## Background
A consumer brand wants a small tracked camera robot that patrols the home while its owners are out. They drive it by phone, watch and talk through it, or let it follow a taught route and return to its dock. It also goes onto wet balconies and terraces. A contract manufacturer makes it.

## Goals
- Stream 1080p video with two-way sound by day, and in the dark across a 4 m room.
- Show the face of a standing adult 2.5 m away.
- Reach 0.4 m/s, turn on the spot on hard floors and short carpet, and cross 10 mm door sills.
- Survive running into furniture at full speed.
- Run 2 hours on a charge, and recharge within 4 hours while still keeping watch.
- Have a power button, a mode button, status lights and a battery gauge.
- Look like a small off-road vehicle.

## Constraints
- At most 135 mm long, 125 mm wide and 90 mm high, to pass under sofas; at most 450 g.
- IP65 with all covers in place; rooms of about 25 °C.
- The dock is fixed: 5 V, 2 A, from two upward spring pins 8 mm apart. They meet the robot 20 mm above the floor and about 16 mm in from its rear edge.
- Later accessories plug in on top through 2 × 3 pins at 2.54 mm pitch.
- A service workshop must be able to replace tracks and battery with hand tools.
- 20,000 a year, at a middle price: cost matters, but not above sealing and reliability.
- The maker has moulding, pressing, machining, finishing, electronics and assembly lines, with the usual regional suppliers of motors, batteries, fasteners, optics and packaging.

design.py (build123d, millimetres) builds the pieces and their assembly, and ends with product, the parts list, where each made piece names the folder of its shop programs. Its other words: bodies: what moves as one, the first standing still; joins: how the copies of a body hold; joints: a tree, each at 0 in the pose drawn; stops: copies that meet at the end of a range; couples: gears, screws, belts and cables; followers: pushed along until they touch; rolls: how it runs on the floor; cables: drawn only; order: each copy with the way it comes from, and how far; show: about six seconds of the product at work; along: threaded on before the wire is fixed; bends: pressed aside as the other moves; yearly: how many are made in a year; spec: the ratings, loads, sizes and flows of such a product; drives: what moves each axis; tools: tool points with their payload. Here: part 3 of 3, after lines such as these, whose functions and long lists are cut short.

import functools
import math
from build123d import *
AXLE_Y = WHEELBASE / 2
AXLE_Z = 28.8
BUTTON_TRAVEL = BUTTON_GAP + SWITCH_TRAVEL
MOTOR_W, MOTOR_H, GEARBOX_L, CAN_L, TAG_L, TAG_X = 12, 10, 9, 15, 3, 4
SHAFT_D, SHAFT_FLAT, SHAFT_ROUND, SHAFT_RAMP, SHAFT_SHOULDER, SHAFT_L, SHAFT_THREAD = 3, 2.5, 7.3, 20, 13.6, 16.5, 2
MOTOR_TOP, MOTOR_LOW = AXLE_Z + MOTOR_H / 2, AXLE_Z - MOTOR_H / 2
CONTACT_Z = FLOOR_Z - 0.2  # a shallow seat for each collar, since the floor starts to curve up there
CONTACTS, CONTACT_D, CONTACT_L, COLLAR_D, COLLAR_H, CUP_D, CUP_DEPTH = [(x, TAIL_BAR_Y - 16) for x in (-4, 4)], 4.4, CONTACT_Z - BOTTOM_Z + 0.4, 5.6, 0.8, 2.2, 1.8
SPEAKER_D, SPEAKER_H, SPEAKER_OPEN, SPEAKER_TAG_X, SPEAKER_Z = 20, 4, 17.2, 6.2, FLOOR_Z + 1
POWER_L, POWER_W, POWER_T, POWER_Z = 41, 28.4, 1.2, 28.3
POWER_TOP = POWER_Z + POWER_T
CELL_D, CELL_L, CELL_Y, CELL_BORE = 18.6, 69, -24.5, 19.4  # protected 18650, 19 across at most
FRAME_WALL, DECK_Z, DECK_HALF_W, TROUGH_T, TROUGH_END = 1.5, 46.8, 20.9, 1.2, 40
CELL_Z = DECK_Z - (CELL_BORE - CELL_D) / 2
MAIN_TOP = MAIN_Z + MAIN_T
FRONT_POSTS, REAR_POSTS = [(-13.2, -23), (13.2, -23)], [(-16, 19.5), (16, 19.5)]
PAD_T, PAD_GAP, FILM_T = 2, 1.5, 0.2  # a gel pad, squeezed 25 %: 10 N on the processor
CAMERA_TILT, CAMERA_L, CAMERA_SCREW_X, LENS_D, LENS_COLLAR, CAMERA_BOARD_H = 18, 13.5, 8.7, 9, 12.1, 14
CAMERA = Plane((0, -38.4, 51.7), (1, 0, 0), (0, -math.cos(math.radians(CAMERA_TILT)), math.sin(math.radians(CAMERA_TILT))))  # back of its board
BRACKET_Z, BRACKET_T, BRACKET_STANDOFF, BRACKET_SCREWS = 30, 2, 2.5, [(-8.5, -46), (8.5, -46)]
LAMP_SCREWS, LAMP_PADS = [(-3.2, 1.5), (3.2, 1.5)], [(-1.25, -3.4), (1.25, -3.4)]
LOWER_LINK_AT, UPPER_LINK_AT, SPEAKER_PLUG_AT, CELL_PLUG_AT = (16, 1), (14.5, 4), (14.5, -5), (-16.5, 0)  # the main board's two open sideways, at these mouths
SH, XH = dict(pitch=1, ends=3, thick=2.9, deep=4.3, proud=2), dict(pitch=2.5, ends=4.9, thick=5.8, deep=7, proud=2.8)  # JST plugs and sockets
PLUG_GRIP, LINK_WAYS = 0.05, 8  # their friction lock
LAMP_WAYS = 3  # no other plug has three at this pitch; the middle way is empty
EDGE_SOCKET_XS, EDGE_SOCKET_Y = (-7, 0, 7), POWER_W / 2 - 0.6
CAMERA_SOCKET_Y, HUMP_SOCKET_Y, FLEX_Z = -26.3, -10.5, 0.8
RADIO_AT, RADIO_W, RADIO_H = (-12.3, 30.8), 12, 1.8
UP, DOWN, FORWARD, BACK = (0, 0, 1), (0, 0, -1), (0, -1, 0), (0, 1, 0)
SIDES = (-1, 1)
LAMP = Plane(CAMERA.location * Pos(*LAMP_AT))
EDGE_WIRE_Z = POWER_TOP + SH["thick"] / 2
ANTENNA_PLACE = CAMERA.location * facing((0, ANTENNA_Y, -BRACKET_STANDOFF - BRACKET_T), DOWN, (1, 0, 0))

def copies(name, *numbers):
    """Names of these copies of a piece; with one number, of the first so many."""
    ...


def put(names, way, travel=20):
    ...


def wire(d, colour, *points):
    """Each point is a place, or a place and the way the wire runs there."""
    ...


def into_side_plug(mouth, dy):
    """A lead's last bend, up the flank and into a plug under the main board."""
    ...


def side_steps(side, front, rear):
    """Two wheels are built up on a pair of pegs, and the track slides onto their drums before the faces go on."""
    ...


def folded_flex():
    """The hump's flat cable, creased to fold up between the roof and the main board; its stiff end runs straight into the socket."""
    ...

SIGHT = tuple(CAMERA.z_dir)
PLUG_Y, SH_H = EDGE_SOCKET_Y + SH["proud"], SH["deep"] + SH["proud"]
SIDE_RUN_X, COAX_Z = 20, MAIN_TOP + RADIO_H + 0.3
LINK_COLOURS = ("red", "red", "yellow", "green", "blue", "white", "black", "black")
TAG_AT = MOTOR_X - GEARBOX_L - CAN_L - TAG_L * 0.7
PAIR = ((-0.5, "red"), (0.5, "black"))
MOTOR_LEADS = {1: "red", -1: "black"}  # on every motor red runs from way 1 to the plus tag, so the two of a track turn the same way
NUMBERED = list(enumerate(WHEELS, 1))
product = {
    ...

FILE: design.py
    # Rails: DOCK 5 V 2 A, from the two contacts by two pairs of wires, through a transistor against reversal, to a switching charger with a power path.
    #   VBAT 3.0 to 4.2 V, 3 A at most, from the protected cell through the XH plug and a 3 A fuse to that charger.
    #   VSYS 3.0 to 4.3 V, 3 A at most, from the charger: docked, the dock carries the robot (0.8 A) and the cell gets its own 0.75 A, three hours;
    #   the charge ends at 60 mA or by the timer, and the cell's thermistor lowers it when warm and stops it when hot.
    #   3.3 V from a buck-boost converter, 1.5 V and 1.1 V from two step-down converters, 2 A each at most, fed by two pairs of the link's wires.
    # Motors: one DRV8411 for each track, one bridge of 1.5 A and a pair of wires for each motor, pulsed to 3 V and held to 0.6 A by its own sense resistor.
    #   The power board's controller reads each resistor within the pulse (0.2 V at stall, 0.06 V at rated load), brakes by shorting the motors,
    #   and puts the drivers to sleep on a stall, link loss or low voltage. Pressing the power button puts them to sleep through a diode.
    #   When both tracks run backward it pulses the motors to 1.5 V only, for about 0.25 m/s; a stall then draws 0.3 A and reads 0.1 V, which it must take for one.
    # That controller is always fed and owns the converters' ENABLE line: the power button or the dock switches on, a press of 6 s switches off
    #   whatever the processor does, a reset of the processor leaves the rails up, and a minute's silence on the link restarts them.
    # Infrared lamps: a transistor on the power board, one pair on the outer ways of a three-way plug, which fits no motor's socket. Speaker: the main board's amplifier, one pair.
    # Camera, and the hump's microphone, range sensor (address 0x29) and light sensor (0x49): flat cables to the main board. Antenna: coaxial lead.
    # There is no encoder, mechanical brake, fan or emergency stop.
    "cables": [
        *[wire(0.7, MOTOR_LEADS[side * end], ((side * (EDGE_SOCKET_XS[2] + 0.5), end * PLUG_Y, EDGE_WIRE_Z), (0, end, 0)), (side * 4.2, end * (AXLE_Y - 1), MOTOR_TOP - 1.6), ((side * 4.2, end * (AXLE_Y + 3), AXLE_Z - 0.6), DOWN),
               ((side * 4.2, end * (AXLE_Y - 1), MOTOR_LOW + 0.6), (0, -end, 0)), ((side * TAG_AT, end * (AXLE_Y - TAG_X - 0.2), AXLE_Z - 0.5), (side, 0, 0.8))) for side in SIDES for end in SIDES],
        *[wire(0.7, MOTOR_LEADS[-side * end], ((side * (EDGE_SOCKET_XS[2] - 0.5), end * PLUG_Y, EDGE_WIRE_Z), (0, end, 0)), (side * 2.6, end * AXLE_Y, MOTOR_TOP - 2), ((side * 2.6, end * (AXLE_Y + 7), AXLE_Z + 2), (0, end, -0.2)),
               ((side * 5.4, end * (AXLE_Y + 10), AXLE_Z + 1), (side, 0, 0)), ((side * TAG_AT, end * (AXLE_Y + TAG_X + 0.2), AXLE_Z), (0, -end, 0))) for side in SIDES for end in SIDES],
        *[wire(0.7, colour, ((x / 4 + dx, PLUG_Y, EDGE_WIRE_Z), BACK), ((x / 4 + dx, AXLE_Y + 4, EDGE_WIRE_Z - 1), BACK), ((x + 0.8 * dx, y, CONTACT_Z + COLLAR_H + 1.5), DOWN), ((x + 0.8 * dx, y, CONTACT_Z + COLLAR_H - CUP_DEPTH), DOWN))
          for (_, colour), (x, y) in zip(PAIR, CONTACTS) for dx, _ in PAIR],
        *[wire(0.7, colour, (((LAMP_WAYS - 1) * dx, -PLUG_Y, EDGE_WIRE_Z), FORWARD), (dx, -AXLE_Y, AXLE_Z + 1), ((dx, -41, BRACKET_Z - 2.5), FORWARD), ((2 * dx, -47, BRACKET_Z + 2), (0, -0.2, 1)), (LAMP.from_local_coords((*pad, 0)), SIGHT)) for (dx, colour), pad in zip(PAIR, LAMP_PADS)],
        *[wire(0.7, colour, ((SPEAKER_TAG_X, 2 * dy, SPEAKER_Z + 3.4), (1, -0.3, 0)), ((17.5, SPEAKER_PLUG_AT[1] + dy, POWER_Z - 2.2), (1, 0, 0)), ((POWER_L / 2 + 1.1, SPEAKER_PLUG_AT[1] + dy, POWER_TOP + 1), UP),
               (SIDE_RUN_X - 3, SPEAKER_PLUG_AT[1] + dy + 1, DECK_Z - 3), *into_side_plug(SPEAKER_PLUG_AT, dy)) for dy, colour in PAIR],
        *[wire(0.7, colour, ((LOWER_LINK_AT[0], LOWER_LINK_AT[1] + dy, POWER_TOP + SH_H), UP), (LOWER_LINK_AT[0] - 1, LOWER_LINK_AT[1] + dy, DECK_Z - 2), *into_side_plug(UPPER_LINK_AT, dy))
          for dy, colour in ((k - (LINK_WAYS - 1) / 2, colour) for k, colour in enumerate(LINK_COLOURS))],
        *[wire(1.2, colour, ((CELL_PLUG_AT[0], k * XH["pitch"], POWER_TOP + XH["deep"] + XH["proud"]), UP), ((-18.6, 9, CELL_Z + 5 - 1.5 * k), (-0.15, 1, 0)), ((-19.5, REAR_POSTS[0][1] + 1, CELL_Z + 5 - 1.5 * k), BACK), (-13.5, 33, CELL_Z + 5 - 1.5 * k),
               ((-math.sqrt((CELL_D / 2) ** 2 - (5 - 1.5 * k) ** 2), CELL_Y + CELL_L - 3, CELL_Z + 5 - 1.5 * k), (0.6, 1, 0))) for k, colour in ((1, "red"), (0, "black"), (-1, "white"))],
        wire(0.3, "orange", (CAMERA.from_local_coords((0, CAMERA_BOARD_H / 2, 0.5)), CAMERA.y_dir), ((0, -34.2, MAIN_TOP + FLEX_Z), BACK), ((0, CAMERA_SOCKET_Y, MAIN_TOP + FLEX_Z), BACK)),
        wire(0.15, "orange", *folded_flex()),
        wire(0.8, "grey", ((*RADIO_AT, COAX_Z), FORWARD), ((-9.5, 20, COAX_Z), FORWARD), ((-9.5, -4, COAX_Z), FORWARD), ((-10, -20, COAX_Z + 2), FORWARD), ((ANTENNA_PLACE * Pos(-10, 0, FILM_T)).position, FORWARD)),
    ],
    "order": [
        {"put": ["Hull-1"]},
        *[put(f"Bush-{n}", (side, 0, 0), 10) for n, (_, side, *_) in NUMBERED],
        put(copies("Charging contact", 2), UP, 35),  # with their leads and plug on
        put(copies("Motor pad", 5, 6, 7, 8), UP, 35),
        put("Speaker membrane-1", UP, 35),
        put("Speaker-1", UP, 35),
        *[{"put": [f"Gearmotor-{n}", f"Motor shaft-{n}"], "path": [[-side * (SHAFT_L + 0.2), 0, 0], [0, 0, 35]]} for n, (_, side, *_) in NUMBERED],
        *[put(f"Shaft seal-{n}", (side, 0, 0), 14) for n, (_, side, *_) in NUMBERED],  # over a sleeve on thread and flat, and up the ramp
        {"group": "power board", "steps": [{"put": ["Power board-1"]}, put([*copies("Edge socket", 4), "Lamp socket-1", "Dock socket-1", "Lower link socket-1", "Cell socket-1"], UP, 10)]},
        put("@power board", UP, 30),
        *[{"put": plugs, "path": [[0, end * SH["deep"] - end * 0.8, 0], [0, 0, 25]]} for end, plugs in ((-1, [*copies("Two-way plug", 1, 2), "Lamp plug-1"]), (1, [*copies("Two-way plug", 3, 4), "Dock plug-1"]))],
        put("Link plug-1", UP, 25),
        *[step for n in (1, 2) for step in ({"group": f"clamp {n}", "steps": [{"put": [f"Motor clamp-{n}"]}, put(copies("Motor pad", 2 * n - 1, 2 * n), DOWN, 5)]}, put(f"@clamp {n}", UP, 25))],
        put(copies("Clamp screw", 4), UP, 25),
        {"group": "frame", "steps": [{"put": ["Inner frame-1"]}, {"put": ["Cell pad-1"], "path": [[0, 1, 0], [0, 0, 20]]}]},
        put("@frame", UP, 30),
        put(copies("Frame screw", 4), UP, 40),
        {"group": "main board", "steps": [
            {"put": ["Main board-1"]},
            put(["Processor-1", "Radio module-1", "Port socket-1", "Camera socket-1", "Hump socket-1"], UP, 8),
            *[put([f"Switch-{n}", f"Switch plunger-{n}"], UP, 8) for n in (1, 2)],
            put(["Upper link socket-1", "Edge socket-5"], DOWN, 8)]},
        put("@main board", UP),
        put(copies("Board screw", 4), UP, 15),
        put(["Link plug-2", "Two-way plug-5"], (1, 0, 0), 12),
        {"group": "bracket", "steps": [{"put": ["Camera bracket-1"]}, put("Antenna-1", -CAMERA.z_dir, 5)]},
        put("@bracket", UP, 40),
        put(copies("Bracket screw", 2), UP, 40),
        put(["Camera-1", "Lamp board-1"], SIGHT, 30),
        put(copies("Camera screw", 2) + copies("Lamp screw", 2), SIGHT, 30),  # the camera's cable and the antenna's are plugged in now, from above
        put("Cell-1", BACK, 80),
        {"put": ["Cell plug-1"], "path": [[0, 0, XH["deep"] - 0.5], [-25, 0, 0]]},
        put("Gasket-1", UP, 40),
        put(copies("Pillar seal", 4), UP),
        {"group": "shell", "steps": [
            {"put": ["Shell-1"]},
            *[{"put": names, "path": [[-side * 5, 0, 0], [0, 0, -35]]} for side, n in ((-1, 1), (1, 2)) for names in ([f"Button-{n}", *copies("Light pipe", 2 * n - 1, 2 * n)], [f"Button boot-{n}"])],
            put("Tail light pipe-1", DOWN, 40),
            put("Heat spreader-1", DOWN, 35),
            put("Thermal pad-1", DOWN, 35),
            put("Sensor board-1", UP, 10),
            put("Sensor boot-1", FORWARD, 10),
            put("Hump cover-1", UP, 15),
            put(copies("Hump screw", 4), UP, 18),
            {"group": "hump window", "steps": [{"put": ["Hump window-1"]}, put("Microphone membrane-1", BACK, 5)]},
            put("@hump window", (0, -1, 0.02), 30),
            put("Port plug-1", UP, 10)]},
        # The shell lies on its back ahead of the nose while the hump's cable, 130 long, is plugged in; that folds up as the shell comes down.
        put("@shell", UP, 40),
        put(copies("Shell screw", 4), DOWN, 40),
        put(copies("Pod screw", 4), UP, 40),
        put("Light baffle-1", SIGHT),
        put("Window-1", (0, -0.87, 0.5)),
        put("Chin strip-1", FORWARD, 10),
        *[step for side, front, rear in ((-1, 1, 2), (1, 3, 4)) for step in (
            side_steps(side, front, rear), put(f"@side {front}", (side, 0, 0), 30), put(copies("Axle nut", front, rear), (side, 0, 0), 12), put(copies("Hub cap", front, rear), (side, 0, 0), 8))],
        put("Bumper-1", FORWARD, 25),
        put(copies("Bumper screw", 2), DOWN),
    ],
    "show": [
        {"move": {"power": BUTTON_TRAVEL}, "seconds": 0.3},
        {"move": {"power": 0, "mode": BUTTON_TRAVEL}, "light": True, "seconds": 0.3},
        {"move": {"mode": 0}, "seconds": 0.3},
        {"move": {"roll": 300}, "seconds": 2.2},
        {"move": {"roll": -100}, "seconds": 2.2},
        {"move": {"roll": 0}, "seconds": 0.9},
    ],
    "spec": {"size": [112, 124, 81], "grams": 390, "volts": 3.7, "watts": 3.3, "run_hours": 2, "ip": 65},
}
